**Six-axis arc-welding arm**

**Who and why**
- For small fabrication shops and system builders who order from our catalogue and weld brackets, frames and tanks in mixed batches.
- They bolt it to a pedestal and fit their own torch.

**Goals**
- Payload 6 kg, centred up to 50 mm ahead of the tool face and 50 mm off its axis.
- Reach 1,425 mm from the first axis to the wrist centre.
- Speed: 200°/s on the three main axes, 380°/s on the next two, 550°/s at the tool.
- Travel: first axis ±150°, forearm roll ±160°, wrist bend ±120°, tool ±300°.
- Repeatability 0.1 mm.

**Limits**
- Mass 145 kg.
- The fixed base, with its connectors covered, fits a pedestal top 450 x 700 mm.
- It is set down by crane.

**Interfaces**
- Pedestal: four M16 anchors on a 300 mm square.
- Tool: ISO 9409-1-40-4-M6, with a 50 h8 spigot, a 25 H7 recess and a 6 H7 pin hole.
- Our existing six-axis cabinet, three-phase 380 V, supplies motor power, brake outputs and the stop circuit.

**Safety and service**
- All axes hold their pose when power fails.
- If control fails at full speed, the three main axes still come to rest mechanically.
- Positions survive two years without mains.
- Any motor or cable can be changed on site with hand tools.

**Environment**
- Welding spatter, grinding dust and splashes: IP54.

**Volume and supply**
- 300 a year.
- We have machining, sheet-metal, welding, painting and assembly shops, and regular suppliers of castings, electronics, extrusions, forgings, gears, mouldings, printed parts, rubber and standard drives.

# The design

**What full stretch demands**

Reach fixes the links. I put the shoulder 185 mm ahead of the waist axis, make the lower arm 550 mm long, and run the forearm 165 mm above the elbow and 670 mm out to the wrist centre: 185 + 550 + √(165² + 670²) = 1,425 mm.

The hardest static case is everything level with 6 kg on the flange. I estimate 380 N m at the shoulder. The elbow carries its own housing, about 14 kg of forearm and wrist, and 59 N of payload, at most about 150 N m. At the bend axis the payload's lever is √(162² + 50²) = 170 mm, or 10 N m, plus about 2.4 N m for the wrist itself.

**A one-sided arm with its motors on the joints**

A parallel link would bring the 3.0 kg elbow motor down to the shoulder. That saves 3.0 x 9.81 x 0.55 = 16 N m, but adds a rod and bearings and restricts the elbow. By the estimate the shoulder drive can carry the motor, with 380 of its 400 N m, so I leave out link and balancer unless the payload test says otherwise.

A forked lower arm would have to straddle a 280 mm housing. A one-sided arm passes beside it and can fold back to level. Its elbow face lies 120 mm further inward than its shoulder face, so the forearm still lies in the waist's plane.

**Getting cables through a turning waist**

With a motor on the waist axis, the cables would go round the turntable. At its 215 mm radius, 344° of travel means 1.3 m of cable to take up. I put the motor 94.5 mm behind the axis instead and lead both trunks up a fixed tube through a hollow reducer. They twist over 635 mm: 172° / 0.635 m = 271° a metre, within the 360° of torsion cable.

The offset needs a gear pair, 30 to 96 teeth. It sits before the 32.5 to 1 reducer, which divides its backlash: 0.06 mm / 72 mm / 32.5 x 1,425 mm = 0.04 mm at full reach.

**Drives, axis by axis**

| Axis | Motor | Ratio | Motor speed | Need | Rated at joint |
|---|---|---|---|---|---|
| Waist | 1.5 kW | 104 | 3,990 rpm at 230°/s | acceleration | 390 N m, 1,000 peak |
| Shoulder | 1.5 kW | 105 | 4,025 rpm at 230°/s | 380 N m | 400 N m |
| Elbow | 750 W | 105 | 4,025 rpm at 230°/s | 150 N m | 167 N m |
| Roll | 400 W | 75 | 5,375 rpm at 430°/s | 12.4 N m | 39 N m |
| Bend | 100 W | 80 | 5,733 rpm at 430°/s | 12.4 N m | 17 N m |
| Flange | 100 W | 50 | 5,333 rpm at 640°/s | 59 N x 0.05 m = 3 N m | 10 N m |

The three large motors may run at 5,000 rpm and the three small ones at 6,000. With rotor and gears counted, the stretched arm's inertia is about 70 kg m², so the waist's peak torque brings it to 4 rad/s in about 0.28 s. Cycloidal reducers with their own main bearings carry the three main joints; strain-wave units drive the wrist.

**The forearm's bearing**

The forearm hangs out from one end. I give it a crossed roller bearing, 100 x 125 x 13, to relieve the roll reducer's own. Its static moment is 51 kN x 112.5 mm / 2 = 2.9 kN m, against an estimated 1.25 kN m when the elbow hits its stop. A spacer is faced to suit and the steel ring round the bearing centres itself before it is screwed down, so the two bearings don't fight.

The roll motor sits beside the forearm's line and drives by belt, which leaves the axis hollow for the wrist's leads.

**A wrist without a motor in it**

A 100 mm motor cannot share the 112 mm between bend axis and tool face with a reducer and a flange. Both wrist motors therefore lie across the forearm. One belt drives the bend; the other drives the flange through mitre gears. Bending the wrist also turns the flange train, and the controller must take that out.

**Stopping when control fails**

At the waist, a lug on the turning drum meets a mild steel nose. The drive's peak gives 1,000 N m / 0.193 m = 5.2 kN, or about 100 MPa in the nose, which it bears, as mild steel yields at some 225 MPa. In a full-speed hit the nose bends; it tapers, so that it bends along its length. It must absorb an estimated 565 J and 130 J more from the drive, against 730 J at yield stress and 1,030 J as it hardens, which an impact test must confirm. After such a hit the stop and its screws are replaced. Shoulder and elbow run onto polyurethane buffers.

**Iron below, aluminium above**

The base stands still and carries the tipping load, so it is ductile iron, with ten ribs above its deck and ten below, between reducer seat and wall. All castings above it are A356; iron would be 2.6 times as heavy. At 300 a year, sand casting suits these cored, hollow shapes. It asks for 1.2° of draft, 3 mm of stock on machined faces and openings for the cores.

Shafts, hubs and flanges are turned, with hardened and ground tracks where seals run. The waist gears are hobbed from quenched and tempered 42CrMo4. Lids, hood and boxes are laser-cut sheet. The two motor covers are PC-ABS, moulded without slides. The two cable guides are sintered PA12.

**Harness and sealing**

Power and signals have separate sockets of different sizes, so they cannot be swapped. Each motor has its own power and encoder plugs, at blocks in the waist and elbow. Between these the trunks run in a 42 mm conduit, with loops of 800 and 860 mm at shoulder and elbow. The wrist's leads coil inside a guide and twist over 890 mm.

Solid rubber seals stiff covers, and closed-cell foam seals thin lids. Lip seals and O-rings keep grease from motors and belts. Two lithium cells, each behind a diode, keep the encoders counting and can be changed one at a time.

**Building and servicing it**

Reducer, drum and turntable are joined first, lowered on the base and screwed from below. Waist motor, cable tube and trunks follow, then the shoulder drive, lower arm and finished elbow. The forearm goes on last and the wrist is built in it. The arm trunks are drawn in from the elbow, plugs first. Motors come out under covers and lids. Each axis is zeroed with gauge pins.

**Check against the brief**

The changes called for below are not yet in the model: it still has the iron base, the thicker turntable, the shoulder's late lower buffer and the long plug blocks, and it lacks the position switches.

- Payload: to be tested. The estimate leaves the shoulder only 5% in hand, so its moment must be worked out again from weighed links before release, and the links lightened if it exceeds 400 N m. A wire feeder on the elbow counts against the 6 kg.
- Reach: met, 1,425 mm.
- Speeds: met by calculation, 230, 430 and 640°/s against 200, 380 and 550.
- Travel: met, ±172°, ±180°, ±135° and ±360° for ±150°, ±160°, ±120° and ±300°.
- Repeatability: to be tested.
- Mass: missed. The links add up to an estimated 48 + 64 + 18 + 22 + 10 + 4 = 166 kg, of which motors and reducers are 53. To shed 21 kg, the base must be cast in A356 too, its ribs and threads worked out anew, and the turntable thinned by what is still lacking.
- Base: met, 374 x 634 mm with its hood, on a top of 450 x 700 mm.
- Crane: three eyes, each rated at 340 kg for a straight pull; the lift is to be tested.
- Anchors and tool face: met. Four 18 mm holes on a 300 mm square take the M16 anchors; the tool face has four M6 on a 40 mm circle, a 49.98 mm spigot (50 h8 allows 49.961 to 50), a 25 H7 recess and a 6 H7 pin hole.
- Cabinet: to be tested with the arm.
- Holding pose: every motor has a brake; to be tested under load.
- Mechanical stopping: missed at the shoulder's lower end, and at the elbow when the lower arm is near level: there the arm strikes its own base or the floor before its buffer; elsewhere to be tested by impact. Before release, the shoulder's lower buffer must catch the lower arm sooner, which moves it past the housing's wall, so its abutment has to be worked out anew; at the elbow, and at the shoulder with the forearm stretched out, no fixed buffer suits every pose, so position switches on both joints must open the stop circuit in time for the brakes to halt the arm. The brakes' stopping travel is to be tested, and costs working room near the base.
- Position memory: three years estimated, to be tested.
- Site service: missed for the two trunks in the base. Their plug blocks, 144 mm long, enter the waist tube from below, so the arm must come off its pedestal. The trunks must get short single plugs at the waist, like the arm's, to be drawn out at the rear; whether the plugs pass below the deck has to be tried. The base's earth wire is screwed on in the rear box, where a key reaches it through the battery hatch; under the deck it too would need the arm lifted off. Every motor has plugs; changing motors and the other cables is to be tested.
- IP54: to be tested, and the plastic covers and conduit under welding spatter as well.

Other weak spots: with the rear buffer fully pressed, the arm clears the conduit's gland by an estimated 1.7 mm; the castings' tolerances must be added up before release, and the gland moved if they use that up. The turntable's thick near rim may hold a shrinkage void, so the first castings are X-rayed.

design.py (build123d, millimetres) builds the pieces and their assembly, and ends with product, the parts list, where each made piece names the folder of its shop programs. Its other words: bodies: what moves as one, the first standing still; joins: how the copies of a body hold; joints: a tree, each at 0 in the pose drawn; couples: gears, screws, belts and cables; cables: drawn only; order: each copy with the way it comes from, and how far; show: about six seconds of the product at work; stands: false if it is held, hung or bolted down; mounted: what a wall, door or bench holds; carries: the load of its use; yearly: how many are made in a year; spec: the ratings, loads, sizes and flows of such a product; drives: what moves each axis; tools: tool points with their payload. Part 1 of 6:

FILE: design.py
"""Six-axis arc-welding arm: 6 kg payload, 1,425 mm reach."""

import math
from functools import cache
from typing import NamedTuple

from build123d import *


# ---------------------------------------------------------------- axes and pose
SHOULDER_X, SHOULDER_Z = 185, 405
ARM_L = 550  # shoulder to elbow
ROLL_Z = 165  # elbow to the forearm's line
FORE_L = 670  # elbow to the wrist centre
TOOL_L = 112  # wrist centre to the flange's face
ARM_ANGLE, FORE_ANGLE, BEND_ANGLE = 136, 2, 92  # lower arm and forearm above the horizontal; wrist bent down
WAIST_RANGE, ROLL_RANGE, BEND_RANGE, FLANGE_RANGE = 172, 180, 135, 360
SHOULDER_RANGE, ELBOW_RANGE = (-78, 180), (-82, 180)  # from the horizontal; from square to the lower arm

X, Y, Z = Vector(1, 0, 0), Vector(0, 1, 0), Vector(0, 0, 1)
WORLD = Location()
ARM = Pos(SHOULDER_X, 0, SHOULDER_Z) * Rot(0, -ARM_ANGLE, 0)
ELBOW = ARM * Pos(ARM_L, 0, 0) * Rot(0, ARM_ANGLE - FORE_ANGLE, 0)
FORE = ELBOW * Pos(0, 0, ROLL_Z)
WRIST = FORE * Pos(FORE_L, 0, 0) * Rot(0, BEND_ANGLE, 0)

# ---------------------------------------------------------------- shop sizes
DRAFT = 1.2  # degrees, on all castings
STOCK = 3  # machining allowance
LEAD = 0.5  # lead-in of seats and spigots; other cut edges are broken 0.3, by chamfer mill, tumbler or brush, and by hand where these don't reach
PLAY = 0.04  # on the diameter of a spigot that is pushed in by hand
GRIP = {8: 0.004, 25: 0.006, 30: 0.006, 80: 0.01, 100: 0.012}  # k5, by diameter: a bearing's inner ring is pressed on its shaft
SLIDE = 0.01  # H7: its outer ring slides in the housing
PITCH = {3: 0.5, 4: 0.7, 5: 0.8, 6: 1, 8: 1.25, 10: 1.5, 12: 1.75}
CLEAR = {3: 3.4, 4: 4.5, 5: 5.5, 6: 6.6, 8: 9, 10: 11, 12: 13.5}
DRILL_POINT = 140
CORD, SQUEEZE = 2.5, 0.8  # O-rings; they and the gaskets are pressed to this share of their thickness
GASKET_T, FOAM_T, FOAM_SQUEEZE = 1.5, 2, 0.7  # rubber under stiff covers, closed-cell foam under thin lids
ON_GASKET, ON_FOAM = SQUEEZE * GASKET_T, FOAM_SQUEEZE * FOAM_T
ZERO_PIN, WRIST_PIN = 6, 4  # the gauge pins that line up two links when an axis is zeroed
UP = (Align.CENTER, Align.CENTER, Align.MIN)


# ---------------------------------------------------------------- ways of drawing
def on(at, way):
    """The plane through at that looks along way."""
    return Plane(origin=at, z_dir=way, x_dir=Y if abs(way.X) > 0.99 else (X - way * way.X).normalized())


def turned(angle):
    """The direction that lies angle above +x, in the plane of the arm."""
    return Vector(math.cos(math.radians(angle)), 0, math.sin(math.radians(angle)))


def ring(at, way, pcd, n, start=0):
    return [on(at, way).from_local_coords((pcd / 2 * math.cos(a), pcd / 2 * math.sin(a))) for a in (math.radians(start + 360 * k / n) for k in range(n))]


def corners(at, way, w, h):
    return [on(at, way).from_local_coords((u * w / 2, v * h / 2)) for u, v in ((1, 1), (-1, 1), (-1, -1), (1, -1))]


def corner_arcs(points):
    """For each corner (x, y) or (x, y, radius) of a closed outline: where its arc starts, passes and ends."""
    out = []
    for k, p in enumerate(points):
        here = Vector(p[0], p[1])
        if len(p) < 3 or not p[2]:
            out.append((here,))
            continue
        a, b = ((Vector(q[0], q[1]) - here).normalized() for q in (points[k - 1], points[(k + 1) % len(points)]))
        half = math.acos(a.dot(b)) / 2
        out.append((here + a * (p[2] / math.tan(half)), here + (a + b).normalized() * (p[2] / math.sin(half) - p[2]), here + b * (p[2] / math.tan(half))))
    return out


def outline(points):
    """A face from its corners, (x, y) or (x, y, radius)."""
    arcs, edges = corner_arcs(points), []
    for arc, after in zip(arcs, arcs[1:] + arcs[:1]):
        if len(arc) == 3:
            edges.append(Edge.make_three_point_arc(*arc))
        if (after[0] - arc[-1]).length > 1e-5:
            edges.append(Edge.make_line(arc[-1], after[0]))
    face = Face(Wire(edges))
    return face if face.normal_at().Z > 0 else -face


def oblong(x0, x1, y0, y1, r=0):
    return [(x0, y0, r), (x1, y0, r), (x1, y1, r), (x0, y1, r)]


def prism(plane, points, height, draft=0.0):
    """The outline on plane, raised along its normal; with draft it narrows on the way."""
    with BuildPart() as solid:
        extrude(plane * outline(points), height, dir=plane.z_dir, taper=draft)
    return solid.part


def both_ways(points, near, far):
    """An outline in x and z, drafted from the parting at y = 0 to y = -near and y = far."""
    with BuildPart() as solid:
        add(prism(on((0, 0, 0), -Y), points, near, DRAFT))
        add(prism(on((0, 0, 0), Y), [(p[0], -p[1], *p[2:]) for p in points], far, DRAFT))
    return solid.part


def spun(points, plane=Plane.XY):
    """The outline (radius, height) revolved about the plane's normal."""
    return plane * Solid.revolve(Plane.XZ * outline(points), 360, Axis.Z)


def rod(at, way, d, length):
    return Solid.make_cylinder(d / 2, length, on(at, way))


def blended(a, b, r, above=-math.inf):
    """Two solids joined, with a fillet along the joint."""
    whole = (a + b).solid()
    return whole.fillet(r, [e for e in new_edges(a, b, combined=whole) if e.center().Z > above])


def lean(length):
    return length * math.tan(math.radians(DRAFT))


def even(rows, count):
    """Rows at even steps, on curves that pass through the given ones without overshoot."""
    rates = [[(v - u) / (b[0] - a[0]) for u, v in zip(a, b)] for a, b in zip(rows, rows[1:])]
    slopes = [rates[0], *([2 * p * q / (p + q) if p * q > 0 else 0 for p, q in zip(a, b)] for a, b in zip(rates, rates[1:])), rates[-1]]
    out = []
    for i in range(count):
        x = rows[0][0] + i * (rows[-1][0] - rows[0][0]) / (count - 1)
        k = min(sum(r[0] <= x for r in rows), len(rows) - 1) - 1
        h = rows[k + 1][0] - rows[k][0]
        t = (x - rows[k][0]) / h
        out.append([(1 + 2 * t) * (1 - t) ** 2 * a + t * (1 - t) ** 2 * h * p + t * t * (3 - 2 * t) * b + t * t * (t - 1) * h * q for a, b, p, q in zip(rows[k], rows[k + 1], slopes[k], slopes[k + 1])])
    return out


def flowing(rows, count, across=Y, draft=DRAFT):
    """A smooth body along x. A row is (x, u0, u1, v0, v1, radius at v0, radius at v1): u lies along across, v along the mould's pull, and the flanks lean in from v = 0."""
    wires = []
    for x, u0, u1, v0, v1, r0, r1 in even(rows, count):
        a, b = (abs(v) * math.tan(math.radians(draft)) for v in (v0, v1))
        points = [(u0, 0), (u0 + a, v0, r0), (u1 - a, v0, r0), (u1, 0), (u1 - b, v1, r1), (u0 + b, v1, r1)]
        wires.append(Plane(origin=(x, 0, 0), x_dir=across, z_dir=X) * outline(points).outer_wire())
    return Solid.make_loft(wires)


def broken(points, c=LEAD):
    """A turned outline, anticlockwise in (radius, height), with its outside corners chamfered; (r, z, c) gives one its own chamfer."""
    out = []
    for k, p in enumerate(points):
        here, size = Vector(p[0], p[1]), p[2] if len(p) > 2 else c
        a, b = ((Vector(q[0], q[1]) - here).normalized() for q in (points[k - 1], points[(k + 1) % len(points)]))
        cut = p[0] > 0 and size and b.cross(a).Z > 0.9
        out += [(round(q.X, 4), round(q.Y, 4)) for q in ((here + a * size, here + b * size) if cut else (here,))]
    return out


# ---------------------------------------------------------------- machined features
class Cut(NamedTuple):
    """A milled face, pocket or bore: its floor's middle lies at at, and it is open toward way."""
    way: Vector
    at: tuple
    w: float
    h: float
    r: float
    deep: float
    kind: str = "pocket"  # face, pocket, seat (a fit, with a lead-in) or groove (an undercut)
    cored: float = 0  # diameter that the casting leaves free
    lead: float = 0

    def solids(self):
        plane = on(self.at, self.way)
        if self.w == self.h == 2 * self.r:
            mouth = [(self.r, self.deep - self.lead), (self.r + self.lead, self.deep)] if self.lead else [(self.r, self.deep)]
            inner = self.cored / 2 if self.kind == "groove" else 0
            return [spun([(inner, 0), (self.r, 0), *mouth, (inner, self.deep)], plane)]
        return [Solid.extrude(plane * outline(oblong(-self.w / 2, self.w / 2, -self.h / 2, self.h / 2, self.r)), self.way * self.deep)]


class Rim(NamedTuple):
    """A round outside that is milled to size: all within reach of it is taken away."""
    way: Vector
    at: tuple
    d: float
    reach: float
    deep: float

    def solids(self):
        return [spun(oblong(self.d / 2, self.d / 2 + self.reach, 0, self.deep), on(self.at, self.way))]


class Holes(NamedTuple):
    """Holes whose mouths lie at points and look along way."""
    way: Vector
    points: list
    d: float
    depth: float
    kind: str = "drill"  # drill, tap, ream or spot (flat-bottomed)
    pitch: float = 0
    above: float = 0  # metal that may stand over the mouth

    @property
    def core(self):
        return round(self.d - self.pitch + 0.01, 1) if self.kind == "tap" else round(self.d - 0.2, 1) if self.kind == "ream" else self.d

    @property
    def drilled(self):
        return self.depth + (3 * self.pitch if self.kind == "tap" else 2 if self.kind == "ream" else 0)

    @property
    def tip(self):
        return 0 if self.kind == "spot" else self.core / 2 / math.tan(math.radians(DRILL_POINT / 2))

    def solids(self):
        step = [(self.core / 2, -self.drilled), (self.core / 2, -self.depth)] if self.drilled > self.depth else []
        shape = [(0, -self.drilled - self.tip), *step, (self.d / 2, -self.depth), (self.d / 2, self.above + 0.01), (0, self.above + 0.01)]
        return [spun(shape, on(p, self.way)) for p in self.points]


def faced(way, at, w, h, deep=8):
    return Cut(way, at, w, h, 0, deep, "face")


def bored(way, at, d, deep, cored=0):
    return Cut(way, at, d, d, d / 2, deep, "pocket", cored)


def seat(way, at, d, deep, cored=0):
    return Cut(way, at, d, d, d / 2, deep, "seat", cored, LEAD)


def ring_recess(way, face, d):
    """Room for an O-ring, d across, in the face that it seals."""
    return bored(way, Vector(face) - way * SQUEEZE * CORD, d, SQUEEZE * CORD)


def tapped(way, points, m, depth, pitch=0, above=0):
    return Holes(way, points, m, depth, "tap", pitch or PITCH[m], above)


def cleared(way, points, m, depth, above=0):
    return Holes(way, points, CLEAR[m], depth, above=above)


def spotted(way, points, d, above=5):
    """Spot faces or counterbores whose floors lie at points."""
    return Holes(way, points, d, 0, "spot", above=above)


def grease_port(name, way, at, depth, above=5):
    """A seat with an M10 x 1 thread, for a nipple or a plug, and the drilling behind it."""
    return {f"{name} seat": spotted(way, [at], 18, above), name: tapped(way, [at], 10, 10, 1), f"{name} way": Holes(way, [at], 9, depth)}


def zero_slot(way, at, w, h, deep=8):
    return Cut(way, at, w, h, ZERO_PIN / 2, deep)


def moved(points, by):
    return [Vector(p) + by for p in points]


def machined(blank, features):
    with BuildPart() as piece:
        add(blank)
        for feature in features.values():
            add(feature.solids(), mode=Mode.SUBTRACT, clean=False)
    return piece.part


# ---------------------------------------------------------------- bought drives: catalogue sizes
class Motor(NamedTuple):
    """AC servo motor; origin on the flange's face, shaft along +z, sockets toward +x."""
    square: float
    flange: float
    pcd: float
    screw: int
    pilot: float
    pilot_h: float
    shaft: float
    shaft_l: float
    stator: float  # where stator, brake and encoder end, behind the flange's face
    brake: float
    length: float
    cap: float
    socket: float  # height of the sockets
    key: tuple  # width, length, depth in the shaft, depth in the hub; no width: a flat
    end_thread: int = 0


MOTOR_130 = Motor(130, 12, 145, 8, 110, 6, 22, 50, 105, 142, 170, 84, 18, (6, 28, 3.5, 2.8), 6)
MOTOR_80 = Motor(80, 8, 90, 5, 70, 3, 19, 35, 88, 124, 150, 62, 16, (6, 20, 3.5, 2.8), 5)
MOTOR_60 = Motor(60, 7, 70, 5, 50, 3, 14, 30, 72, 102, 125, 50, 14, (5, 16, 3, 2.3))
MOTOR_40 = Motor(40, 5, 46, 3, 30, 2.5, 8, 25, 56, 80, 100, 36, 9, (0, 18, 0.5, 0))


class Reducer(NamedTuple):
    """Reducer with its own output bearing; origin on the flange's seat, output along +z."""
    flange_d: float
    flange: tuple  # from, to
    body_d: float
    body: tuple
    pcd: float
    n: int
    screw: int
    out_d: float
    out: tuple
    out_pcd: float
    out_n: int
    out_screw: int
    thread: float  # depth of the output's threads
    bore: float
    ratio: float


WAIST_RV = Reducer(222, (0, 22), 182, (-18, 38), 204, 8, 10, 150, (-14, 46), 118, 9, 10, 20, 52, 32.5)
SHOULDER_RV = Reducer(190, (0, 16), 160, (-38, 24), 175, 16, 8, 135, (-36, 30), 96, 6, 12, 22, 34, 105)
ELBOW_RV = Reducer(145, (0, 16), 122, (-34, 22), 135, 16, 6, 105, (-32, 28), 70, 6, 10, 20, 31, 105)
ROLL_SW = Reducer(115, (0, 9), 90, (-27.5, 20), 102, 12, 4, 76, (2.3, 21), 57, 12, 4, 6, 36, 50)
WRIST_SW = Reducer(79, (-6, 0), 62, (-6, 20), 71, 8, 4, 50, (12, 25), 38, 12, 4, 7, 0, 80)
FLANGE_RATIO = 50
RECESS = 4  # a reducer sits this deep in the link that it centres


def case_ring(unit, at, way):
    return ring(at, way, unit.pcd, unit.n, 180 / unit.n)


def output_ring(unit, at, way):
    return ring(at, way, unit.out_pcd, unit.out_n, 180 / unit.out_n)


def motor_ring(motor, at, way):
    return ring(at, way, motor.pcd, 4, 45)


# ---------------------------------------------------------------- hard stops of shoulder and elbow
class Stop(NamedTuple):
    """Two polyurethane buffers on a cast abutment; a lug that is cast on the lower arm meets them."""
    r: float  # from the joint's axis to the buffers' axes
    y: float
    d: float
    length: float
    stud: int
    faces: tuple  # of the lug, where it meets each buffer: angle, offset, and the sense in which it turns

    def foot(self, k, r):
        """The point of buffer k's seat that lies r out from the joint's axis."""
        angle, aside, sense = self.faces[k]
        return turned(angle) * r + turned(angle + 90 * sense) * (aside + self.length)

    def threads(self, axis):
        """The seats stay as cast, so the studs lean by the draft."""
        ways = [(turned(angle - 90 * sense) + Y * lean(1)).normalized() for angle, _, sense in self.faces]
        return {f"buffer {k + 1}": tapped(way, [axis + self.foot(k, self.r) + Y * self.y], self.stud, 2.25 * self.stud) for k, way in enumerate(ways)}

    def abutment(self, axis, corners, root):
        """Its corners, (point, radius), hold at the buffers' axes; it rises from y = root."""
        plan = [(p.X, -p.Z, r) for p, r in corners]
        with BuildPart() as solid:
            with BuildSketch(on(axis + Y * root, Y)):
                add(outline(plan))
                offset(amount=lean(self.y - root))
            extrude(amount=self.y + self.d / 2 - root, taper=DRAFT)
        return solid.part


# At full speed, reach and load the shoulder brings 350 J and the elbow 90 J: the buffers give 40 and 46 %, at 35 and 17 kN, and lugs and abutments stay under 80 MPa.
OVERRUN, SHOULDER_LUG, ELBOW_LUG = 1.5, (25, 31), (9, 40)  # degrees past the range; the lug's width to each side; its width to one side and its angle to the other
SHOULDER_STOP = Stop(128, 170, 50, 63, 10, ((SHOULDER_RANGE[1] + OVERRUN, SHOULDER_LUG[0], 1), (SHOULDER_RANGE[0] - OVERRUN, SHOULDER_LUG[1], -1)))
ELBOW_STOP = Stop(112, 89, 30, 30, 6, ((90 - ELBOW_RANGE[0] + OVERRUN, ELBOW_LUG[0], 1), (90 - ELBOW_RANGE[1] - OVERRUN - ELBOW_LUG[1], 0, -1)))


# ---------------------------------------------------------------- base
FOOT, FOOT_T, FOOT_R, RELIEF = 370, 26, 35, 3
PAD = 114  # the four corner pads that it stands on
BOLT_SQUARE, BOLT_HOLE, BOLT_SPOT = 300, 18, 36
DRUM_R, DRUM_TOP, DRUM_WALL = 186.5, 134, 6.5
DECK_Z, DECK_T, CARRIER_Z = 48, 9, 64
BOX_BACK, BOX_FRONT, BOX_TOP, BOX_WALL = -322, -177, 168, 5.5
BOX_MOUTH = (158, 26, 146)  # half width, from, to
HATCH_R, HATCH_Z, HATCH_D = 158, 8, 350  # the opening under the deck and its cover's recess
# Ribs under and over the deck tie the reducer's seat to the drum's wall: it tilts one minute of arc under 1,500 N m
DECK_RIBS, RIB_T, RIB_LOW, RIB_REACH = 10, 9, 16, (110, 168)  # their lower edge at the wall; the radii between which their upper edge falls to the deck
DECK_RING, DECK_RING_Z = (71, 82), 26  # the ring that they start from, and its lower edge; the trunks pass under it
EARTH_BOSS = Vector(-196, 105, 65)  # in the rear box, straight behind the battery hatch, through which its screw is reached; its face stays bare
STOP_X, STOP_Z, STOP_PITCH = -282, 170, 96  # seat of the waist stop
STOP_SCREWS = [Vector(STOP_X, s * STOP_PITCH / 2, STOP_Z) for s in (-1, 1)]
WAIST_TUBE = (50, 44, 72, 4, 202)  # outside, bore, flange, its thickness, top
SPOT_Z = DECK_Z + 2
SUMP_ANGLE, SUMP_RING, GALLERY_Z = 80, 10, 54  # spent grease leaves under the reducer, by a gallery in the deck
SUMP_WAYS = ring((0, 0, CARRIER_Z), Z, WAIST_RV.out_pcd, 3, SUMP_ANGLE)  # an O-ring round each of the carrier's grease ways keeps the grease from the screws
SUMP = SUMP_WAYS[0]
GALLERY = Vector(SUMP.X, DRUM_R - 1, GALLERY_Z)
DRAIN_WAYS = [X.rotate(Axis.Z, angle) for angle in (70, 105)]  # what falls into the well runs out on the far side
SIDE = Vector(0, -math.cos(math.radians(DRAFT)), math.sin(math.radians(DRAFT)))  # the rear box's near wall leans by its draft
RATING_AT, RATING = Vector(-260, -FOOT / 2 + lean(74 - RELIEF), 74), (110, 70, 1)
HOOD_T = 1.5
FOOT_PADS = corners((0, 0, 0), Z, FOOT - PAD - 2, FOOT - PAD - 2)
PLATE_SCREWS = [Vector(BOX_BACK, y, z) for y in (-165, -55, 55, 165) for z in (15, 157)]
BASE_CUTS = {
    **{f"foot pad {k + 1}": faced(-Z, p, PAD + 8, PAD + 8) for k, p in enumerate(FOOT_PADS)},
    "cover recess": bored(-Z, (0, 0, HATCH_Z), HATCH_D, HATCH_Z, 2 * HATCH_R),
    "tube flange seat": bored(-Z, (0, 0, SPOT_Z), WAIST_TUBE[2] + 2, 3),
    "carrier screw seats": spotted(-Z, output_ring(WAIST_RV, (0, 0, SPOT_Z), -Z), 18),
    "carrier screws": cleared(-Z, output_ring(WAIST_RV, (0, 0, SPOT_Z), -Z), WAIST_RV.out_screw, 19),
    "tube screws": tapped(-Z, ring((0, 0, SPOT_Z), -Z, 62, 3), 4, 8),
    "cover screws": tapped(-Z, ring((0, 0, HATCH_Z), -Z, HATCH_D - 16, 6, 30), 5, 8),
    "anchor bolts": Holes(-Z, corners((0, 0, 0), Z, BOLT_SQUARE, BOLT_SQUARE), BOLT_HOLE, FOOT_T + 1),
    "dowels": Holes(-Z, [(x, 170, 0) for x in (-110, 110)], 10, 15, "ream"),
    "pin hole": Holes(-Z, [(-170, -166, 0)], 6, FOOT_T + 2),
    "clamping holes": tapped(Z, [p for p in ring((0, 0, DECK_Z + DECK_T), Z, 280, DECK_RIBS) if abs(p.Y) > 1], 8, DECK_T + 3),  # they hold the casting down on the mill and are then plugged
    **{f"drain {k + 1}": Holes(way, [way * DRUM_R + Z * (DECK_Z + DECK_T + 3.5)], 8, 18) for k, way in enumerate(DRAIN_WAYS)},
    "zero slot": zero_slot(Z, (0, DRUM_R - 3, DRUM_TOP - 8), ZERO_PIN, 22),
    "rim": bored(Z, (0, 0, DRUM_TOP), 2 * DRUM_R, BOX_TOP + 4 - DRUM_TOP, 2 * (DRUM_R - 14)),
    "carrier seat": seat(Z, (0, 0, CARRIER_Z), WAIST_RV.out_d, RECESS),
    "sump": Holes(Z, [SUMP], 8, CARRIER_Z - GALLERY_Z),
    **{f"sump ring recess {k + 1}": ring_recess(Z, p, SUMP_RING + 2 * CORD) for k, p in enumerate(SUMP_WAYS)},
    "gallery": Holes(Y, [GALLERY], 10.5, 131),
    "grease outlet": tapped(Y, [GALLERY], 12, 13, 1.5, above=1),
    "tube way": bored(Z, (0, 0, SPOT_Z - 1), WAIST_RV.bore + 2, CARRIER_Z + 1 - SPOT_Z),
    "anchor seats": spotted(Z, corners((0, 0, FOOT_T - 1.5), Z, BOLT_SQUARE, BOLT_SQUARE), BOLT_SPOT),
    "stop seat": faced(Z, (STOP_X, 0, STOP_Z), 44, STOP_PITCH + 44),
    "stop screws": tapped(Z, STOP_SCREWS, 12, 19),
    "hood screws": tapped(Z, [(BOX_BACK + 9, y, BOX_TOP) for y in (-140, 0, 140)], 5, 8),
    "rear face": faced(-X, (BOX_BACK, 0, BOX_TOP / 2), FOOT + 10, BOX_TOP + 10),
    "plate screws": tapped(-X, PLATE_SCREWS, 5, 10),
    "earth bolt": tapped(-X, [(BOX_BACK, -170, 48)], 6, 12),
    "earth seat": spotted(-X, [EARTH_BOSS], 18),
    "earth thread": tapped(-X, [EARTH_BOSS], 5, 9),
    "rating plate screws": tapped(SIDE, corners(RATING_AT, SIDE, RATING[0] - 12, RATING[1] - 12), 3, 6),
}


def deck_rib(start):
    """A rib on the deck, along +x from the reducer's boss."""
    floor, high = DECK_Z + DECK_T, CARRIER_Z + RECESS - DECK_Z - DECK_T
    with BuildPart() as rib:
        add(prism(Plane.XY.offset(floor - 1), oblong(start, RIB_REACH[1] - 5, -RIB_T / 2, RIB_T / 2), high + 1, 3 * DRAFT))
        split(bisect_by=on((RIB_REACH[1], 0, floor), Vector(high, 0, RIB_REACH[1] - RIB_REACH[0]).normalized()), keep=Keep.BOTTOM)
    return rib.part


@cache
def base_body():
    half, back = FOOT / 2, BOX_BACK - 5.5
    with BuildPart() as box:
        add(prism(Plane.XY.offset(RELIEF), [(back, -half), (BOX_FRONT, -half, 26), (BOX_FRONT, half, 26), (back, half)], BOX_TOP - RELIEF, DRAFT))
        fillet([e for e in box.edges().group_by(Axis.Z)[-1] if e.center().X > BOX_BACK + 5], 13)
    with BuildPart() as foot:
        add(prism(Plane.XY.offset(RELIEF), [(BOX_FRONT - 40, -half), (half, -half, FOOT_R), (half, half, FOOT_R), (BOX_FRONT - 40, half)], FOOT_T - RELIEF, DRAFT))
        fillet(foot.edges().group_by(Axis.Z)[-1], 4)
    top = DRUM_TOP + STOCK
    drum = spun([(0, RELIEF), (DRUM_R + lean(FOOT_T - RELIEF), RELIEF), (DRUM_R - lean(top - FOOT_T), top), (0, top)])
    with BuildPart() as body:
        add(blended(blended(box.part, drum, 10, RELIEF + 1), foot.part, 6))
        for p in moved(FOOT_PADS, Z * RELIEF):
            add(prism(on(p, -Z), oblong(-PAD / 2, PAD / 2, -PAD / 2, PAD / 2, FOOT_R), RELIEF + STOCK, 3 * DRAFT))
        add(prism(on((STOP_X, 0, BOX_TOP - 2), Z), oblong(-17, 17, -STOP_PITCH / 2 - 16, STOP_PITCH / 2 + 16, 6), STOP_Z + STOCK + 2 - BOX_TOP, 3 * DRAFT))
        # the well that the waist reducer stands in
        well, boss, floor = DRUM_R - DRUM_WALL - 0.5, WAIST_RV.out_d / 2 + 9, DECK_Z + DECK_T
        add(spun([(0, CARRIER_Z + RECESS), (boss, CARRIER_Z + RECESS), (boss + 3, floor, 3), (well - lean(BOX_TOP - floor), floor, 6), (well + 0.2, BOX_TOP + 5), (0, BOX_TOP + 5)]), mode=Mode.SUBTRACT)
        add(prism(Plane.XY.offset(floor - 1), oblong(SUMP.X - 10, SUMP.X + 10, boss - 6, DRUM_R - 3, 2), GALLERY_Z + 12 - floor, DRAFT))  # metal over the gallery
        with PolarLocations(0, DECK_RIBS, 180 / DECK_RIBS):
            add(deck_rib(boss - 3))
    return body.part


def deck_pockets():
    """The room between the ribs under the deck."""
    inner = DRUM_R - DRUM_WALL
    with BuildPart() as pockets:
        with BuildSketch(Plane.XY.offset(RIB_LOW - 2)) as plan:
            Circle(inner)
            Circle(DECK_RING[1], mode=Mode.SUBTRACT)
            with PolarLocations(inner / 2, DECK_RIBS, 180 / DECK_RIBS):
                Rectangle(inner + 2, RIB_T, mode=Mode.SUBTRACT)
            fillet(plan.vertices(), 6)
        extrude(amount=DECK_Z + 2 - RIB_LOW)
        fillet(pockets.edges().group_by(Axis.Z)[-1], 3)
        add(spun([(HATCH_R, 0), (inner + 1, 0), (inner + 1, 21), (HATCH_R, 21, 3)]), mode=Mode.SUBTRACT)  # the ledge for the cover's screws
    return pockets.part


@cache
def base_room():
    """Under the deck, the rear box and the cable tunnel between them"""
    half, behind = FOOT / 2 - BOX_WALL, DRUM_R + DRUM_WALL
    with BuildPart() as room:
        add(prism(Plane.XY.offset(RELIEF + BOX_WALL), oblong(BOX_BACK + 15, BOX_FRONT - BOX_WALL, -half, half, 18), BOX_TOP - RELIEF - 2 * BOX_WALL, DRAFT))
        fillet(room.edges().group_by(Axis.Z)[-1] + room.edges().group_by(Axis.Z)[0], 6)
        # the drum's wall steps back into the box, so that a full wall stands behind the milled rim
        add(spun([(0, 0), (DRUM_R, 0), (DRUM_R, DRUM_TOP - 16), (behind, DRUM_TOP - 4), (behind, BOX_TOP), (0, BOX_TOP)]), mode=Mode.SUBTRACT)
        add([rod(p, -Z, 28, 30) for p in STOP_SCREWS], mode=Mode.SUBTRACT)  # bosses for the stop's screws
        add(prism(on((BOX_BACK - 10, 0, 0), X), oblong(-BOX_MOUTH[0], BOX_MOUTH[0], *BOX_MOUTH[1:], 14), 35))
        add(prism(on((BOX_FRONT - 40, 0, 0), X), oblong(-42, 42, 13, DECK_Z - 2, 8), 70))
        add(spun([(0, -10), (HATCH_R, -10), (HATCH_R, RIB_LOW), (DECK_RING[1] + 8, DECK_RING_Z), (DECK_RING[0], DECK_RING_Z, 3), (DECK_RING[0], DECK_Z, 2), (0, DECK_Z)]))
        add(deck_pockets())
        add(rod(EARTH_BOSS - X * 2, X, 15, 17), mode=Mode.SUBTRACT)
        add(rod(GALLERY, -Y, 19, 136), mode=Mode.SUBTRACT)  # metal under the gallery
    return room.part


def make_base():
    return machined(base_body() - base_room(), BASE_CUTS)


# ---------------------------------------------------------------- waist drum: the turning skirt and gear case
SKIRT_R, SKIRT_Z, TABLE_Z = 183, DRUM_TOP + 2, 208
WAIST_SEAT = CARRIER_Z + WAIST_RV.out[1]
GEAR_MODULE, GEAR_TEETH, PINION_TEETH = 1.5, 96, 30
WAIST_MOTOR = Vector(-GEAR_MODULE * (GEAR_TEETH + PINION_TEETH) / 2, 0, 196)
GEAR_ROOF, GEAR_BEARING, GEAR_BEARING_Z = 165, (80, 100, 10), 166
WAIST_SEAL = (WAIST_TUBE[0], 65, 8)
LUG_R, LUG_Z, LUG_W, BROW_Z, BROW_W = 199, 172, 28, 193, 88
TABLE_SCREWS = [p for p in ring((0, 0, TABLE_Z), Z, 320, 12, 15) if p.X > -140]
TABLE_DOWELS = [(0, y, TABLE_Z) for y in (-160, 160)]
WAIST_BLOCKS_X, WAIST_BLOCK_PITCH = (60, 100), 134  # the plug blocks for power and for signals
POST_SCREWS = [Vector(26, y, WAIST_MOTOR.Z) for y in (-31, 31)]  # of the post that holds the trunks over the axis
DRUM_INLET = Vector(0, SKIRT_R - 9, GEAR_ROOF - 7)  # the nipple is sunk, to pass the rear box
DRUM_CUTS = {
    "top": faced(Z, (8, 0, TABLE_Z), 2 * LUG_R, 2 * SKIRT_R + 14),
    "motor pad": Cut(Z, (-24, 0, WAIST_MOTOR.Z), 282, 140, 10, TABLE_Z - WAIST_MOTOR.Z),
    "plug block pad": Cut(Z, (sum(WAIST_BLOCKS_X) / 2, 0, WAIST_MOTOR.Z), 74, WAIST_BLOCK_PITCH + 20, 10, TABLE_Z - WAIST_MOTOR.Z),
    "motor ring recess": ring_recess(Z, WAIST_MOTOR, MOTOR_130.pilot + 7),
    "motor pilot": seat(Z, WAIST_MOTOR - Z * 7, MOTOR_130.pilot, 7 - SQUEEZE * CORD),
    "pinion well": bored(Z, (WAIST_MOTOR.X, 0, 129), 58, WAIST_MOTOR.Z - 136),
    "seal seat": seat(Z, (0, 0, WAIST_MOTOR.Z - WAIST_SEAL[2] - LEAD), WAIST_SEAL[1], WAIST_SEAL[2] + LEAD),
    "tube way": bored(Z, (0, 0, WAIST_MOTOR.Z - WAIST_SEAL[2] - 12), WAIST_TUBE[0] + 4, 12),
    "motor screws": tapped(Z, motor_ring(MOTOR_130, WAIST_MOTOR, Z), MOTOR_130.screw, 16),
    "plug block screws": tapped(Z, [(x, s * WAIST_BLOCK_PITCH / 2, WAIST_MOTOR.Z) for x in WAIST_BLOCKS_X for s in (-1, 1)], 4, 11),
    "post screws": tapped(Z, POST_SCREWS, 5, 10.5),
    "table screws": cleared(Z, TABLE_SCREWS, 10, 20),
    "dowels": Holes(Z, TABLE_DOWELS, 9.97, 12, "ream"),
    "reducer face": bored(-Z, (0, 0, WAIST_SEAT), 236, 5, 170),
    "reducer seat": seat(-Z, (0, 0, WAIST_SEAT + 20), WAIST_RV.body_d, 20, 156),
    "bearing seat": seat(-Z, (0, 0, GEAR_BEARING_Z + GEAR_BEARING[2]), GEAR_BEARING[1] + SLIDE, GEAR_BEARING_Z + GEAR_BEARING[2] - GEAR_ROOF),
    "bearing relief": bored(-Z, (0, 0, GEAR_BEARING_Z + GEAR_BEARING[2] + 1), GEAR_BEARING[1] - 6, 1),
    "reducer screws": tapped(-Z, case_ring(WAIST_RV, (0, 0, WAIST_SEAT), -Z), WAIST_RV.screw, 20),
    "table screw seats": spotted(-Z, moved(TABLE_SCREWS, Z * -16), 18),
    "zero slot": zero_slot(-Z, (0, SKIRT_R - 1, SKIRT_Z + 8), ZERO_PIN, 20),
    **grease_port("grease inlet", Y, DRUM_INLET, 98, 11),
    "brow threads": tapped(X, [(LUG_R, y, BROW_Z + 6) for y in (-13, 13)], 4, 8, above=1),
}


@cache
def drum_body():
    top, low, pad = TABLE_Z + STOCK, WAIST_SEAT - STOCK, WAIST_MOTOR.Z + STOCK
    hub, bore = WAIST_RV.flange_d / 2 + 4, WAIST_RV.body_d / 2 - STOCK
    with BuildPart() as body:
        add(spun([(0, GEAR_ROOF), (78, GEAR_ROOF, 3), (79, WAIST_SEAT + 17), (bore - 0.2, WAIST_SEAT + 17, 3), (bore + 0.4, low), (hub, low), (hub + 2, 170, 8), (146, 190, 8), (SKIRT_R - 8.5, 190, 4),
                  (SKIRT_R - 7, SKIRT_Z), (SKIRT_R, SKIRT_Z), (SKIRT_R + lean(top - SKIRT_Z), top), (143, top), (142, 204, 6), (112, 182, 8), (0, 182)]))
        add(prism(Plane.XY.offset(178), [(-165, -69, 8), (-26, -69, 8), (-22, -44, 10), (42, -44, 20), (42, 44, 20), (-22, 44, 10), (-26, 69, 8), (-165, 69, 8)], pad - 178, DRAFT))
        add([prism(on((0, s * WAIST_BLOCK_PITCH / 2, 178), Z), oblong(WAIST_BLOCKS_X[0] - 14, WAIST_BLOCKS_X[1] + 12, -8, 8, 6), pad - 178, DRAFT) for s in (-1, 1)])
        add(prism(on((0, 0, 192), -Z), oblong(-14, 14, 2 - SKIRT_R, -hub + 3, 2), 205 - DRUM_INLET.Z, DRAFT) - spun([(0, 180), (112, 180), (142, 202), (0, 202)]))  # rib for the grease inlet
        add(prism(on((0, 0, 192), -Z), oblong(-163, -100, -66, 66, 12), 20, DRAFT))  # metal under the motor's outer screws
        add(spun([(0, 122), (37, 122, 8), (38.5, 180), (0, 180)], on((WAIST_MOTOR.X, 0, 0), Z)) - rod((0, 0, 100), Z, 2 * bore + 8, 100))
        add(prism(on((0, 0, top), -Z), [(SKIRT_R - 12, -BROW_W / 2), (LUG_R - 3, -BROW_W / 2, 5), (LUG_R + 2, 0, 150), (LUG_R - 3, BROW_W / 2, 5), (SKIRT_R - 12, BROW_W / 2)], top - BROW_Z, DRAFT))
        add(prism(on((0, 0, BROW_Z + 2), -Z), oblong(SKIRT_R - 4, LUG_R, -LUG_W / 2, LUG_W / 2, 2), BROW_Z + 2 - LUG_Z, DRAFT))
        add(prism(on((0, 0, BROW_Z), -Z), oblong(SKIRT_R - 18, SKIRT_R - 4, -LUG_W, LUG_W, 4), BROW_Z + 4 - LUG_Z, DRAFT))  # the skirt is thick behind the lug
    return body.part


def make_waist_drum():
    return machined(drum_body(), DRUM_CUTS)


# ---------------------------------------------------------------- turntable with the shoulder barrel
SHOULDER = Vector(SHOULDER_X, 0, SHOULDER_Z)
TABLE_R, TABLE_TOP, TABLE_WALL = 215, 238, 8
HOUSE_Y, HOUSE_FRONT, HOUSE_BACK, HOUSE_LEAN = 140, 176, -221, 10.5
BARREL_R, BARREL_NEAR, BARREL_FAR = 104, -143, 180
LID_SLOPE, LID_L, LID_W, LID_T = 25, 296, 264, 3
LID_OPENING = oblong(-126, 122, -106, 106, 25)
LID_WAY = turned(90 + LID_SLOPE)
LID = on(Vector(-193, 0, 349) + turned(LID_SLOPE) * LID_L / 2, LID_WAY)
LID_SIDE_SCREWS, LID_END_SCREWS = [(u, v) for u in range(-128, 137, 66) for v in (-120, 120)], [(u, v) for u in (-136, 136) for v in (-40, 40)]  # 80 apart at most, so the foam stays squeezed
LID_SCREWS = [LID.from_local_coords(p) for p in LID_SIDE_SCREWS + LID_END_SCREWS]
SHOULDER_MOTOR = SHOULDER + Y * -52
BEARING_6205, SHOULDER_BEARING_Y, SHOULDER_SEAL = (25, 52, 15), 120, (25, 40, 7)
EYE_X, EYE_Z, EYE_STEP = 142, 514, 5  # the rib for the lifting eyes is lower on the near side
TABLE_EYES = [(EYE_X, -122, EYE_Z - EYE_STEP), (EYE_X, 72, EYE_Z)]
TAB_R = 95
GLAND_HOLE, GLAND_PCD = 44, 68
TABLE_GLAND = Vector(-132, HOUSE_Y, 277)  # under all that the lower arm sweeps, its buffer's stroke included
PLUG_WAY = turned(LID_SLOPE)
BRACKET_PAD, BRACKET_PAD_T = oblong(-114, -76, TABLE_TOP - 12, 368, 8), 3
BRACKET_HOLES = [(x, y, z) for x, y in ((-96, HOUSE_Y + BRACKET_PAD_T), (17, HOUSE_Y)) for z in (289, 337)]
SHOULDER_PIN, INDEX_WAY = (114, 90, 135), turned(70)  # the pin's radius, its angle on the arm, and the shoulder's angle at which it goes in
DOWEL_FIT, DOWEL_SLOT, DOWEL_DEEP = 10.03, 13, 13  # one dowel locates in a hole; the other only clocks, in a slot that points at the first
TABLE_CUTS = {
    "underside": faced(-Z, (0, 0, TABLE_Z), 2 * TABLE_R + 6, 2 * TABLE_R + 6),
    "drum screws": tapped(-Z, TABLE_SCREWS, 10, 23),
    "dowel hole": Holes(-Z, TABLE_DOWELS[:1], DOWEL_FIT, DOWEL_DEEP, "ream"),
    "dowel slot": Cut(-Z, Vector(TABLE_DOWELS[1]) + Z * DOWEL_DEEP, DOWEL_FIT, DOWEL_SLOT, DOWEL_FIT / 2, DOWEL_DEEP),
    "cover face": bored(-Y, SHOULDER + Y * BARREL_NEAR, 2 * BARREL_R + 14, 5, 170),
    "motor face": bored(-Y, SHOULDER_MOTOR, 170, 5, 100),
    "motor pilot": seat(-Y, SHOULDER_MOTOR + Y * 21, MOTOR_130.pilot, 21, 100),
    "motor screws": tapped(-Y, motor_ring(MOTOR_130, SHOULDER_MOTOR, -Y), MOTOR_130.screw, 23),
    "cover screws": tapped(-Y, ring(SHOULDER + Y * BARREL_NEAR, -Y, 2 * TAB_R, 4), 5, 10),
    "bracket threads": tapped(-Y, [(x, -y, z) for x, y, z in BRACKET_HOLES], 8, 14),
    "far bracket threads": tapped(Y, [(x, HOUSE_Y, z) for x, _, z in BRACKET_HOLES], 8, 12),
    "reducer face": bored(Y, SHOULDER + Y * BARREL_FAR, 2 * BARREL_R, 16, 150),
    "reducer seat": seat(Y, SHOULDER + Y * (BARREL_FAR - 40), SHOULDER_RV.body_d, 40),
    "bearing seat": seat(Y, SHOULDER + Y * SHOULDER_BEARING_Y, BEARING_6205[1] + SLIDE, BARREL_FAR - 40 - SHOULDER_BEARING_Y),
    "seal seat": seat(Y, SHOULDER + Y * (SHOULDER_BEARING_Y - 12), SHOULDER_SEAL[1], 12),
    "shaft way": bored(Y, SHOULDER + Y * (SHOULDER_BEARING_Y - 20), 28, 8),
    "circlip groove": Cut(Y, SHOULDER + Y * (SHOULDER_BEARING_Y + BEARING_6205[2]), 55, 55, 27.5, 2.15, "groove", 50),
    "reducer screws": tapped(Y, case_ring(SHOULDER_RV, SHOULDER + Y * BARREL_FAR, Y), SHOULDER_RV.screw, 17),
    "gland hole": bored(Y, TABLE_GLAND - Y * 12, GLAND_HOLE, 12),
    "gland screws": tapped(Y, ring(TABLE_GLAND, Y, GLAND_PCD, 4, 45), 5, 10),
    "eye rib": faced(Z, (EYE_X, 0, EYE_Z), 60, 2 * HOUSE_Y + 4),
    "near eye seat": Cut(Z, (EYE_X, -64, EYE_Z - EYE_STEP), 70, 180, 9.5, EYE_STEP),
    "eye threads": tapped(Z, TABLE_EYES, 12, 24),
    **SHOULDER_STOP.threads(SHOULDER),
    "zero pin hole": Holes(Y, [SHOULDER + turned(sum(SHOULDER_PIN[1:])) * SHOULDER_PIN[0] + Y * (SHOULDER_STOP.y + SHOULDER_STOP.d / 2)], ZERO_PIN, 10, "ream"),
    "index": Holes(INDEX_WAY, [SHOULDER + Y * (BARREL_FAR - 6) + INDEX_WAY * (BARREL_R - 3.5)], 5, 3, "spot"),
    "lid face": faced(LID_WAY, LID.from_local_coords((-12, 0)), LID_L + 28, 2 * HOUSE_Y + 10),
    "lid screws": tapped(LID_WAY, LID_SCREWS, 6, 13.5),
    **grease_port("grease outlet", PLUG_WAY, SHOULDER + Y * 133 + PLUG_WAY * 98, 24),
}


def house(wall, low):
    """The housing behind the barrel, or with wall the room in it."""
    y, front, plans = HOUSE_Y - wall, HOUSE_FRONT - wall, []
    for z in (low, 520):
        back = HOUSE_BACK + wall + (z - TABLE_TOP) * math.tan(math.radians(HOUSE_LEAN))
        plan = [(front, 0), (front - lean(y), y, 70 - wall), (back + lean(y), y, 26 - wall), (back, 0), (back + lean(y), -y, 26 - wall), (front - lean(y), -y, 70 - wall)]
        plans.append(Plane.XY.offset(z) * outline(plan).outer_wire())
    roof = [LID.from_local_coords((u, 0, -wall - 4 if wall else 5)) for u in (-230, 215)]
    with BuildPart() as solid:
        add(Solid.make_loft(plans, ruled=True))
        add(both_ways([(roof[0].X, low + 1), (200, low + 1), (200, roof[1].Z - 12), (roof[1].X, roof[1].Z), (roof[0].X, roof[0].Z)], y + 5, y + 5), mode=Mode.INTERSECT)
    return solid.part


def barrel():
    near, far = BARREL_NEAR - 6, BARREL_FAR + STOCK
    return spun([(0, near + STOCK), (BARREL_R - lean(-near), near + STOCK), (BARREL_R, 0), (BARREL_R - lean(far), far), (0, far)], on(SHOULDER, Y))


@cache
def turntable_body():
    low = TABLE_Z - 5.8
    with BuildPart() as body:
        add(spun([(0, low), (TABLE_R, low, 16), (TABLE_R, TABLE_TOP - 3, 13), (150, TABLE_TOP + 12), (0, TABLE_TOP + 12)]))
        add(house(0, TABLE_TOP - 3))
        add(barrel())
        add(both_ways(oblong(EYE_X - 25, EYE_X + 25, 462, EYE_Z + 5, 3), HOUSE_Y - 0.5, HOUSE_Y - 5))  # rib for the lifting eyes
        add(prism(on((0, 1 - HOUSE_Y, 0), -Y), BRACKET_PAD, BRACKET_PAD_T + 1, 20))
        stop, inner, outer = SHOULDER_STOP, SHOULDER_STOP.r - 34, SHOULDER_STOP.r + 28
        add(stop.abutment(SHOULDER, [(turned(212) * 96, 2), (stop.foot(0, inner), 5), (stop.foot(0, outer), 3), (Vector(-148, 0, -120), 20), (Vector(-110, 0, -173), 20), (stop.foot(1, outer), 3),
                                     (stop.foot(1, inner), 5), (turned(250) * 96, 2), (turned(231) * 96, 2)], HOUSE_Y - 6))
    return body.part


@cache
def turntable_room():
    """The housing's inside, the motor's bore and the chamber round the drive shaft"""
    axis, hub = on(SHOULDER, Y), SHOULDER_BEARING_Y - 18
    with BuildPart() as room:
        add(house(TABLE_WALL, TABLE_TOP + 8))
        add(prism(Plane.XY.offset(TABLE_Z + 20), [(-168, -72, 20), (-118, -126, 30), (110, -126, 40), (160, -60, 40), (160, 60, 40), (110, 126, 40), (-118, 126, 30), (-168, 72, 20)], 25))
        add(rod((0, 0, TABLE_Z - 15), Z, 280, 40) & prism(Plane.XY, oblong(-200, 200, -124, 124), 300))
        add(prism(Plane.XY.offset(TABLE_Z - 15), oblong(-166, -60, -70, 70, 12), 40))
        add([rod(p, -LID_WAY, 16, 21) for p in LID_SCREWS], mode=Mode.SUBTRACT)  # bosses keep the lid's threads blind
        add(prism(LID.offset(-25), LID_OPENING, 40))
        add(barrel(), mode=Mode.SUBTRACT)
        add(prism(on((0, HOUSE_Y, 0), -Y), oblong(EYE_X - 20, EYE_X + 30, 470, 530), 2 * HOUSE_Y), mode=Mode.SUBTRACT)
        add(spun([(0, BARREL_NEAR - 10), (89.5, BARREL_NEAR - 10), (88, SHOULDER_MOTOR.Y - STOCK, 2.5), (52, SHOULDER_MOTOR.Y - STOCK), (52, SHOULDER_MOTOR.Y + 20), (93, SHOULDER_MOTOR.Y + 20, 6), (91, hub + 12, 6), (38, hub + 12, 5), (36, hub, 4), (0, hub)], axis))
        for y0, y1 in ((-131, -64), (-18, 96)):  # windows for the motor's plug and for the coupling
            add(prism(on(SHOULDER - X * 125, X), oblong(y0, y1, -52, 44, 14), 70))
        add(prism(on((0, 110, 0), -Y), oblong(EYE_X - 14, EYE_X + 14, 478, 520, 8), 76), mode=Mode.SUBTRACT)  # metal round the far eye's thread
    return room.part


@cache
def shoulder_well():
    """The reducer's grease room at the barrel's far end"""
    floor, r = SHOULDER_BEARING_Y + 5, SHOULDER_RV.body_d / 2 - STOCK
    return spun([(0, BARREL_FAR - 37), (35, BARREL_FAR - 37), (36, floor, 4), (r - 1.5, floor, 4), (r, BARREL_FAR + 10), (0, BARREL_FAR + 10)], on(SHOULDER, Y))


def make_turntable():
    return machined(turntable_body() - turntable_room() - shoulder_well(), TABLE_CUTS)


# ---------------------------------------------------------------- lower arm: origin on the shoulder axis, x toward the elbow, bowed toward -z
ELBOW_FAR = 62  # end of the elbow barrel
LOW_HUB = (98, BARREL_FAR + SHOULDER_RV.out[1] - RECESS, 256)  # radius, near face, far face
TOP_HUB = (77, ELBOW_FAR + ELBOW_RV.out[1] - RECESS, 188)
HUB_WEB, ARM_WALL, HUB_RING = 20, 7, 40  # an O-ring round each reducer's bore keeps the grease from the screws
ARM_ROWS = [  # x, y from, y to, z from, z to, edge radii
    (0, 208, 253, -94, 92, 14, 10),
    (45, 208, 253, -112, 82, 18, 10),
    (120, 205, 254, -126, 54, 21, 10),
    (200, 191, 249, -131, 36, 24, 11),
    (280, 175, 235, -130, 29, 25, 11),
    (360, 160, 218, -121, 33, 24, 11),
    (430, 147, 203, -101, 48, 20, 11),
    (490, 141, 190, -80, 64, 14, 10),
    (550, 140, 185, -70, 71, 12, 10),
]
ARM_HOLES, ARM_HOLE_D = ((180, -39), (357, -39)), 68
ELBOW_MARK, SHOULDER_MARK = (85, 270), Vector(8, 225, -105)
ELBOW_PIN = (86, 107, -30)  # the pin's radius, its angle on the arm, and the elbow's angle at which it goes in
ARM_LUGS = [  # x from, x to, y from, y to, z that they reach
    (-14, 30, LOW_HUB[1] + 1, 236, SHOULDER_MARK.Z),
    (-13, 13, LOW_HUB[1] + 1, 229, SHOULDER_PIN[0] + 9),
    (-103, -84, 212, 240, -36),
    (460, 490, TOP_HUB[1] - 4.5, 150, 30),
    (464, 494, TOP_HUB[1] - 4.5, 150, -41),
    (514, 545, TOP_HUB[1] - 4.5, 108, 89),
    (530, 570, TOP_HUB[1] - 4.5, 108, -93),
]
LUG_X = (SHOULDER_STOP.r - 23, SHOULDER_STOP.r + 25)  # the shoulder's stop lug
CLAMP_PADS, CLAMP_PITCH = ((137, LOW_HUB[2], -74), (300, 236, -52)), 64
STAND_TURN, STAND_PITCH = 15, 48  # the low clamp's stand is turned to follow the arm's bow
ARM_EYE_WAY = turned(-71)
ARM_EYE = Vector(441, 173, -100)

ARM_ENDS = ((0, LOW_HUB, SHOULDER_RV, 202), (ARM_L, TOP_HUB, ELBOW_RV, 194))  # x, hub, reducer, diameter that is faced
MARK, MARK_PITCH = (36, 14, 1), 26


def beside(x, y, r, angle, pitch):
    """Two points, pitch apart, across the radius at angle."""
    return [Vector(x, y, 0) + turned(angle) * r + turned(angle + 90) * s * pitch / 2 for s in (-1, 1)]


ARM_CUTS = {"eye seat": spotted(ARM_EYE_WAY, [ARM_EYE], 36, 8), "eye thread": tapped(ARM_EYE_WAY, [ARM_EYE], 12, 24)}
for end, (x, (r, near, far), unit, face) in zip(("shoulder", "elbow"), ARM_ENDS):
    web = near + RECESS + HUB_WEB
    ARM_CUTS |= {
        f"{end} face": bored(-Y, (x, near, 0), face, 12),
        f"{end} seat": seat(-Y, (x, near + RECESS, 0), unit.out_d, RECESS),
        f"{end} ring recess": ring_recess(-Y, (x, near + RECESS, 0), HUB_RING + 2 * CORD),
        f"{end} screws": cleared(-Y, output_ring(unit, (x, near + RECESS, 0), Y), unit.out_screw, HUB_WEB + 4),
        f"{end} back": bored(Y, (x, far, 0), 2 * r + 2, 7, 2 * r - 44),
        f"{end} screw seats": spotted(Y, output_ring(unit, (x, web, 0), Y), 2 * unit.out_screw + 2),
        **grease_port(f"{end} grease inlet", Y, Vector(x, web, 0), HUB_WEB + 2),  # the grease passes through the reducer to the plug on the barrel
    }
ARM_CUTS |= {
    "mark screws": tapped(-Y, beside(ARM_L, TOP_HUB[1], *ELBOW_MARK, MARK_PITCH), 3, 6),
    "shoulder mark screws": tapped(-Z, [SHOULDER_MARK + X * s * MARK_PITCH / 2 for s in (-1, 1)], 3, 6),
    "shoulder pin hole": Holes(-Y, [turned(SHOULDER_PIN[1]) * SHOULDER_PIN[0] + Y * (LOW_HUB[1] + 4)], ZERO_PIN, 20, "ream", above=2),
    "elbow pin hole": Holes(-Y, [Vector(ARM_L, TOP_HUB[1], 0) + turned(ELBOW_PIN[1]) * ELBOW_PIN[0]], ZERO_PIN, 23, "ream"),
    "gap between the lugs": Cut(-Y, (ARM_L - TOP_HUB[0] - 13, 130, -6), 26, 18, 7, 50),
    "lug threads": tapped(-Y, [(ARM_L + x, TOP_HUB[1], z) for x, z in ((-77, -29), (-81, 18))], 6, 12),
    "face threads": tapped(-Y, [(130, 204, -43), (104, 206.5, -58)], 6, 12, above=2),
    "pad threads": tapped(-X, [(-102.5, 228, z) for z in (-10, -26)], 3, 6, above=1),
}
for end, (x, y, z), pitch, turn in zip(("low", "top"), CLAMP_PADS, (STAND_PITCH, CLAMP_PITCH), (STAND_TURN, 0)):
    ARM_CUTS[f"{end} clamp pad"] = Cut(Y, (x, y, z), 40, 2 * (10 - z), 9, 8)
    ARM_CUTS[f"{end} clamp screws"] = tapped(Y, ring((x, y, z), Y, pitch, 2, 90 + turn), 5, 18)


def rib(x0, x1, y0, y1, z):
    """A lug that rises from the arm's parting to z."""
    way = Z * math.copysign(1, z)
    return prism(on((0, 0, 0), way), oblong(x0, x1, *sorted((y0 * way.Z, y1 * way.Z)), 6), abs(z), DRAFT)


def slab(x0, x1, y0, y1, z):
    return rib(x0, x1, y0, y1, z) + rib(x0, x1, y0, y1, -z)


def elbow_lug():
    """A sector on the arm's end."""
    r, y0, y1 = ELBOW_STOP.r + ELBOW_STOP.d / 2, CASE_Y + 3, TOP_HUB[1] + 28
    rim = [(ARM_L + p.X, p.Z, radius) for p, radius in ((turned(-ELBOW_LUG[1] / 2) * (r + 3), 60), (turned(-ELBOW_LUG[1]) * r, 3))]
    sector = prism(on((0, y1 + 1, 0), -Y), [(ARM_L, 0), (ARM_L + r + 4, 0), *rim], y1 - y0 + 2)
    return rib(ARM_L + 50, ARM_L + r, y0, y1, ELBOW_LUG[0]) + (rib(ARM_L + 50, ARM_L + r, y0, y1, -r) & sector)


@cache
def arm_body():
    arm = flowing(ARM_ROWS, 23)
    for x, (r, near, far), *_ in ARM_ENDS:
        hub = spun([(0, near - 5), (r, near - 5), (r, far + 5, 13), (0, far + 5)], on((x, 0, 0), Y))
        draft = rod((x, near - 6, 0), Y, 2 * r + 1, far - near + 12) - slab(x - r - 12, x + r + 12, near - 4.9, far + 4.9, r + 2)
        arm = blended(arm, hub, 8) - draft
    with BuildPart() as body:
        add(arm)
        add([rib(*lug) for lug in ARM_LUGS])
        add([rib(*LUG_X, SHOULDER_STOP.y - 23, LOW_HUB[1] + 6, z) for z in (SHOULDER_LUG[0], -SHOULDER_LUG[1])])
        add(elbow_lug())
        for x, y, z in CLAMP_PADS:
            add(rib(x - 16, x + 16, y - 28, y + 4.5, z - 41))
        add(Solid.make_loft([Wire.make_circle(r, on(ARM_EYE + ARM_EYE_WAY * 2.5 + Z * rise, ARM_EYE_WAY)) for r, rise in ((20, 0), (21, 28))]))  # boss for the lifting eye
    return body.part


@cache
def arm_room():
    """The arm's hollow and its two core holes."""
    rows = [(x, y0 + ARM_WALL + 1, y1 - ARM_WALL - 1, z0 + ARM_WALL, z1 - ARM_WALL, r0 - 8, 4) for x, y0, y1, z0, z1, r0, _ in even(ARM_ROWS, 56)[9:49:3]]
    with BuildPart() as room:
        add(flowing(rows, len(rows)))
        for x, z in ARM_HOLES:
            _, y0, y1, *_ = even(ARM_ROWS, ARM_L + 1)[x]
            add(rod((x, (y0 + y1) / 2 - 2, z), -Y, ARM_HOLE_D, 56))
        add(rod(ARM_EYE, -ARM_EYE_WAY, 28, 36), mode=Mode.SUBTRACT)
        add(prism(on((0, 190, 0), Y), oblong(80, LUG_X[1] - 6, -70, SHOULDER_LUG[1] + 3, 8), 40), mode=Mode.SUBTRACT)  # the wall is thick under the stop lug
    return room.part


def hub_wells():
    """The recesses for the screw heads in the far side of each hub"""
    return [spun([(0, near + RECESS + HUB_WEB + 2), (r - 21, near + RECESS + HUB_WEB + 2, 5), (r - 17, far + 10), (0, far + 10)], on((x, 0, 0), Y)) for x, (r, near, far), *_ in ARM_ENDS]


def make_lower_arm():
    return machined(arm_body() - arm_room() - hub_wells(), ARM_CUTS)


# ---------------------------------------------------------------- elbow housing: origin on the elbow axis, x along the forearm
ELBOW_R, ELBOW_NEAR, ELBOW_MOTOR = 77, -15, Vector(0, -45, 0)
CASE_Y, CASE_BACK, CASE_FRONT, CASE_WALL, CASE_TOP = 72, -196, 114, 7, 243
CASE_ROWS = [  # x, z from, z to, corner radius
    (CASE_BACK - 5, 80, 238, 16),
    (-60, 85, 239, 16),
    (20, 86, 239, 18),
    (70, 88, 239, 42),
    (112, 92, 238, 70),
    (CASE_FRONT + 5, 92, 238, 70.5),
]
CASE_LID = (-162, 108, 50)  # from, to, half width
CASE_OPENING = oblong(CASE_LID[0] + 24, 56, -33, 33, 14)
CASE_LID_SCREWS = [Vector(x, y, CASE_TOP) for x in range(-150, 94, 81) for y in (-42, 42)]
ROLL_SEAT, ROLL_WELL = 97, 117
ROLL_RING_D, ROLL_RING_END, ROLL_RING_PCD, ROLL_RING_SCREWS = 146, 130, 135, 20  # the steel ring that holds the forearm's bearing
GUIDE_R, GUIDE_SCREWS = 44, [Vector(x, CASE_Y - 1, ROLL_Z) for x in (-100, 22)]  # the guide of the wrist leads' coil goes in through the roll reducer's seat
ROLL_PULLEYS, ROLL_BELT_TEETH, BELT_PITCH = (36, 54), 133, 3
ROLL_BELT_C, ROLL_RISE = 131.72, 12
ROLL_MOTOR = Vector(36, -math.sqrt(ROLL_BELT_C**2 - ROLL_RISE**2), ROLL_Z + ROLL_RISE)
WING_Y, WING_Z, WING_BACK, WING_FACE = -243, (110, 235), 68, 83
BELT_PLATE, BELT_PLATE_PITCH = (116, 86, 2), (88, 64)
BELT_FACE = Vector(WING_FACE, ROLL_MOTOR.Y - 3, ROLL_MOTOR.Z)
MOTOR_BOX_BACK = -136
BOX_SCREWS, BOX_TAB_SCREWS = [Vector(WING_BACK + 7, -211, z) for z in (129, 217)], [Vector(MOTOR_BOX_BACK - 13, -CASE_Y, z) for z in (140, 204)]
ELBOW_GLAND = Vector(64, CASE_Y, 195)  # ahead of all that the lower arm sweeps
ELBOW_BLOCKS_AT, ELBOW_BLOCK_PITCH = [Vector(CASE_BACK + 14, y, 160) for y in (-20, 20)], 100  # the plug blocks for power and for signals
ELBOW_BLOCK_SCREWS = [p + Vector(-9, 0, s * ELBOW_BLOCK_PITCH / 2) for p in ELBOW_BLOCKS_AT for s in (-1, 1)]
ELBOW_SEAL, STRAP_X, STRAP_Y, STRAP_Z = (30, 47, 7), 79, 4, -10
LEAD_HOLE, ROLL_LEAD_HOLE, LEAD_HOLE_D = Vector(-108, -38, 85), Vector(-112, -CASE_Y, ROLL_MOTOR.Z), 24  # for the elbow motor's and the roll motor's leads
ELBOW_CUTS = {
    "reducer face": bored(Y, (0, ELBOW_FAR, 0), 2 * ELBOW_R + 13, 5, 112),
    "reducer seat": seat(Y, (0, ELBOW_FAR - 36, 0), ELBOW_RV.body_d, 36, 100),
    "seal face": bored(Y, (0, -2, 0), 66, 4),
    "seal seat": seat(Y, (0, -2 - ELBOW_SEAL[2] - LEAD, 0), ELBOW_SEAL[1], ELBOW_SEAL[2] + LEAD),
    "reducer screws": tapped(Y, case_ring(ELBOW_RV, (0, ELBOW_FAR, 0), Y), ELBOW_RV.screw, 16),
    "gland hole": bored(Y, ELBOW_GLAND - Y * 20, GLAND_HOLE, 20),
    "guide screw seats": spotted(Y, GUIDE_SCREWS, 10),
    "guide screws": cleared(Y, GUIDE_SCREWS, 5, CASE_Y - GUIDE_R),
    "gland screws": tapped(Y, ring(ELBOW_GLAND, Y, GLAND_PCD, 4, 45), 5, 10),
    "zero pin hole": Holes(Y, [turned(ELBOW_PIN[1] + 90 - ELBOW_PIN[2]) * ELBOW_PIN[0] + Y * ELBOW_FAR], ZERO_PIN, 8, "ream"),
    **ELBOW_STOP.threads(Vector()),
    "motor face": bored(-Y, ELBOW_MOTOR, 118, 5),
    "motor pilot": seat(-Y, ELBOW_MOTOR + Y * 4, MOTOR_80.pilot, 4),
    "shaft way": bored(-Y, (0, -8, 0), 36, 33),
    "motor screws": tapped(-Y, motor_ring(MOTOR_80, ELBOW_MOTOR, -Y), MOTOR_80.screw, 14),
    "box tab screws": tapped(-Y, BOX_TAB_SCREWS, 5, 9),
    "roll lead hole": Holes(-Y, [ROLL_LEAD_HOLE], LEAD_HOLE_D, CASE_WALL + 2),
    "front": faced(X, (CASE_FRONT, 0, ROLL_Z), 2 * CASE_Y + 10, 2 * CASE_Y + 12),
    "roll well": bored(X, (ROLL_SEAT, 0, ROLL_Z), ROLL_WELL, CASE_FRONT - ROLL_SEAT, 80),
    "roll seat": seat(X, (ROLL_SEAT - 28, 0, ROLL_Z), ROLL_SW.body_d, 28, 80),
    "roll screws": tapped(X, case_ring(ROLL_SW, (ROLL_SEAT, 0, ROLL_Z), X), ROLL_SW.screw, 9),
    "ring screws": tapped(X, ring((CASE_FRONT, 0, ROLL_Z), X, ROLL_RING_PCD, ROLL_RING_SCREWS, 180 / ROLL_RING_SCREWS), 4, 11.5),
    "belt plate face": Cut(X, BELT_FACE - Y * 6, BELT_PLATE[0] + 14, 110, 9, 8),
    "belt pocket": Cut(X, ROLL_MOTOR + X * 8, 72, 66, 8, WING_FACE - ROLL_MOTOR.X - 8),
    "motor slot": Cut(X, ROLL_MOTOR - X * 7, MOTOR_60.pilot + 4.2, MOTOR_60.pilot + 0.2, MOTOR_60.pilot / 2 + 0.1, 15),
    "belt plate screws": tapped(X, corners(BELT_FACE, X, *BELT_PLATE_PITCH), 5, 9),
    "box screw seats": spotted(X, BOX_SCREWS, 9),
    "box screws": cleared(X, BOX_SCREWS, 4, 12),
    "front strap seat": Cut(X, (STRAP_X, 24, -5), 100, 60, 9, 6),
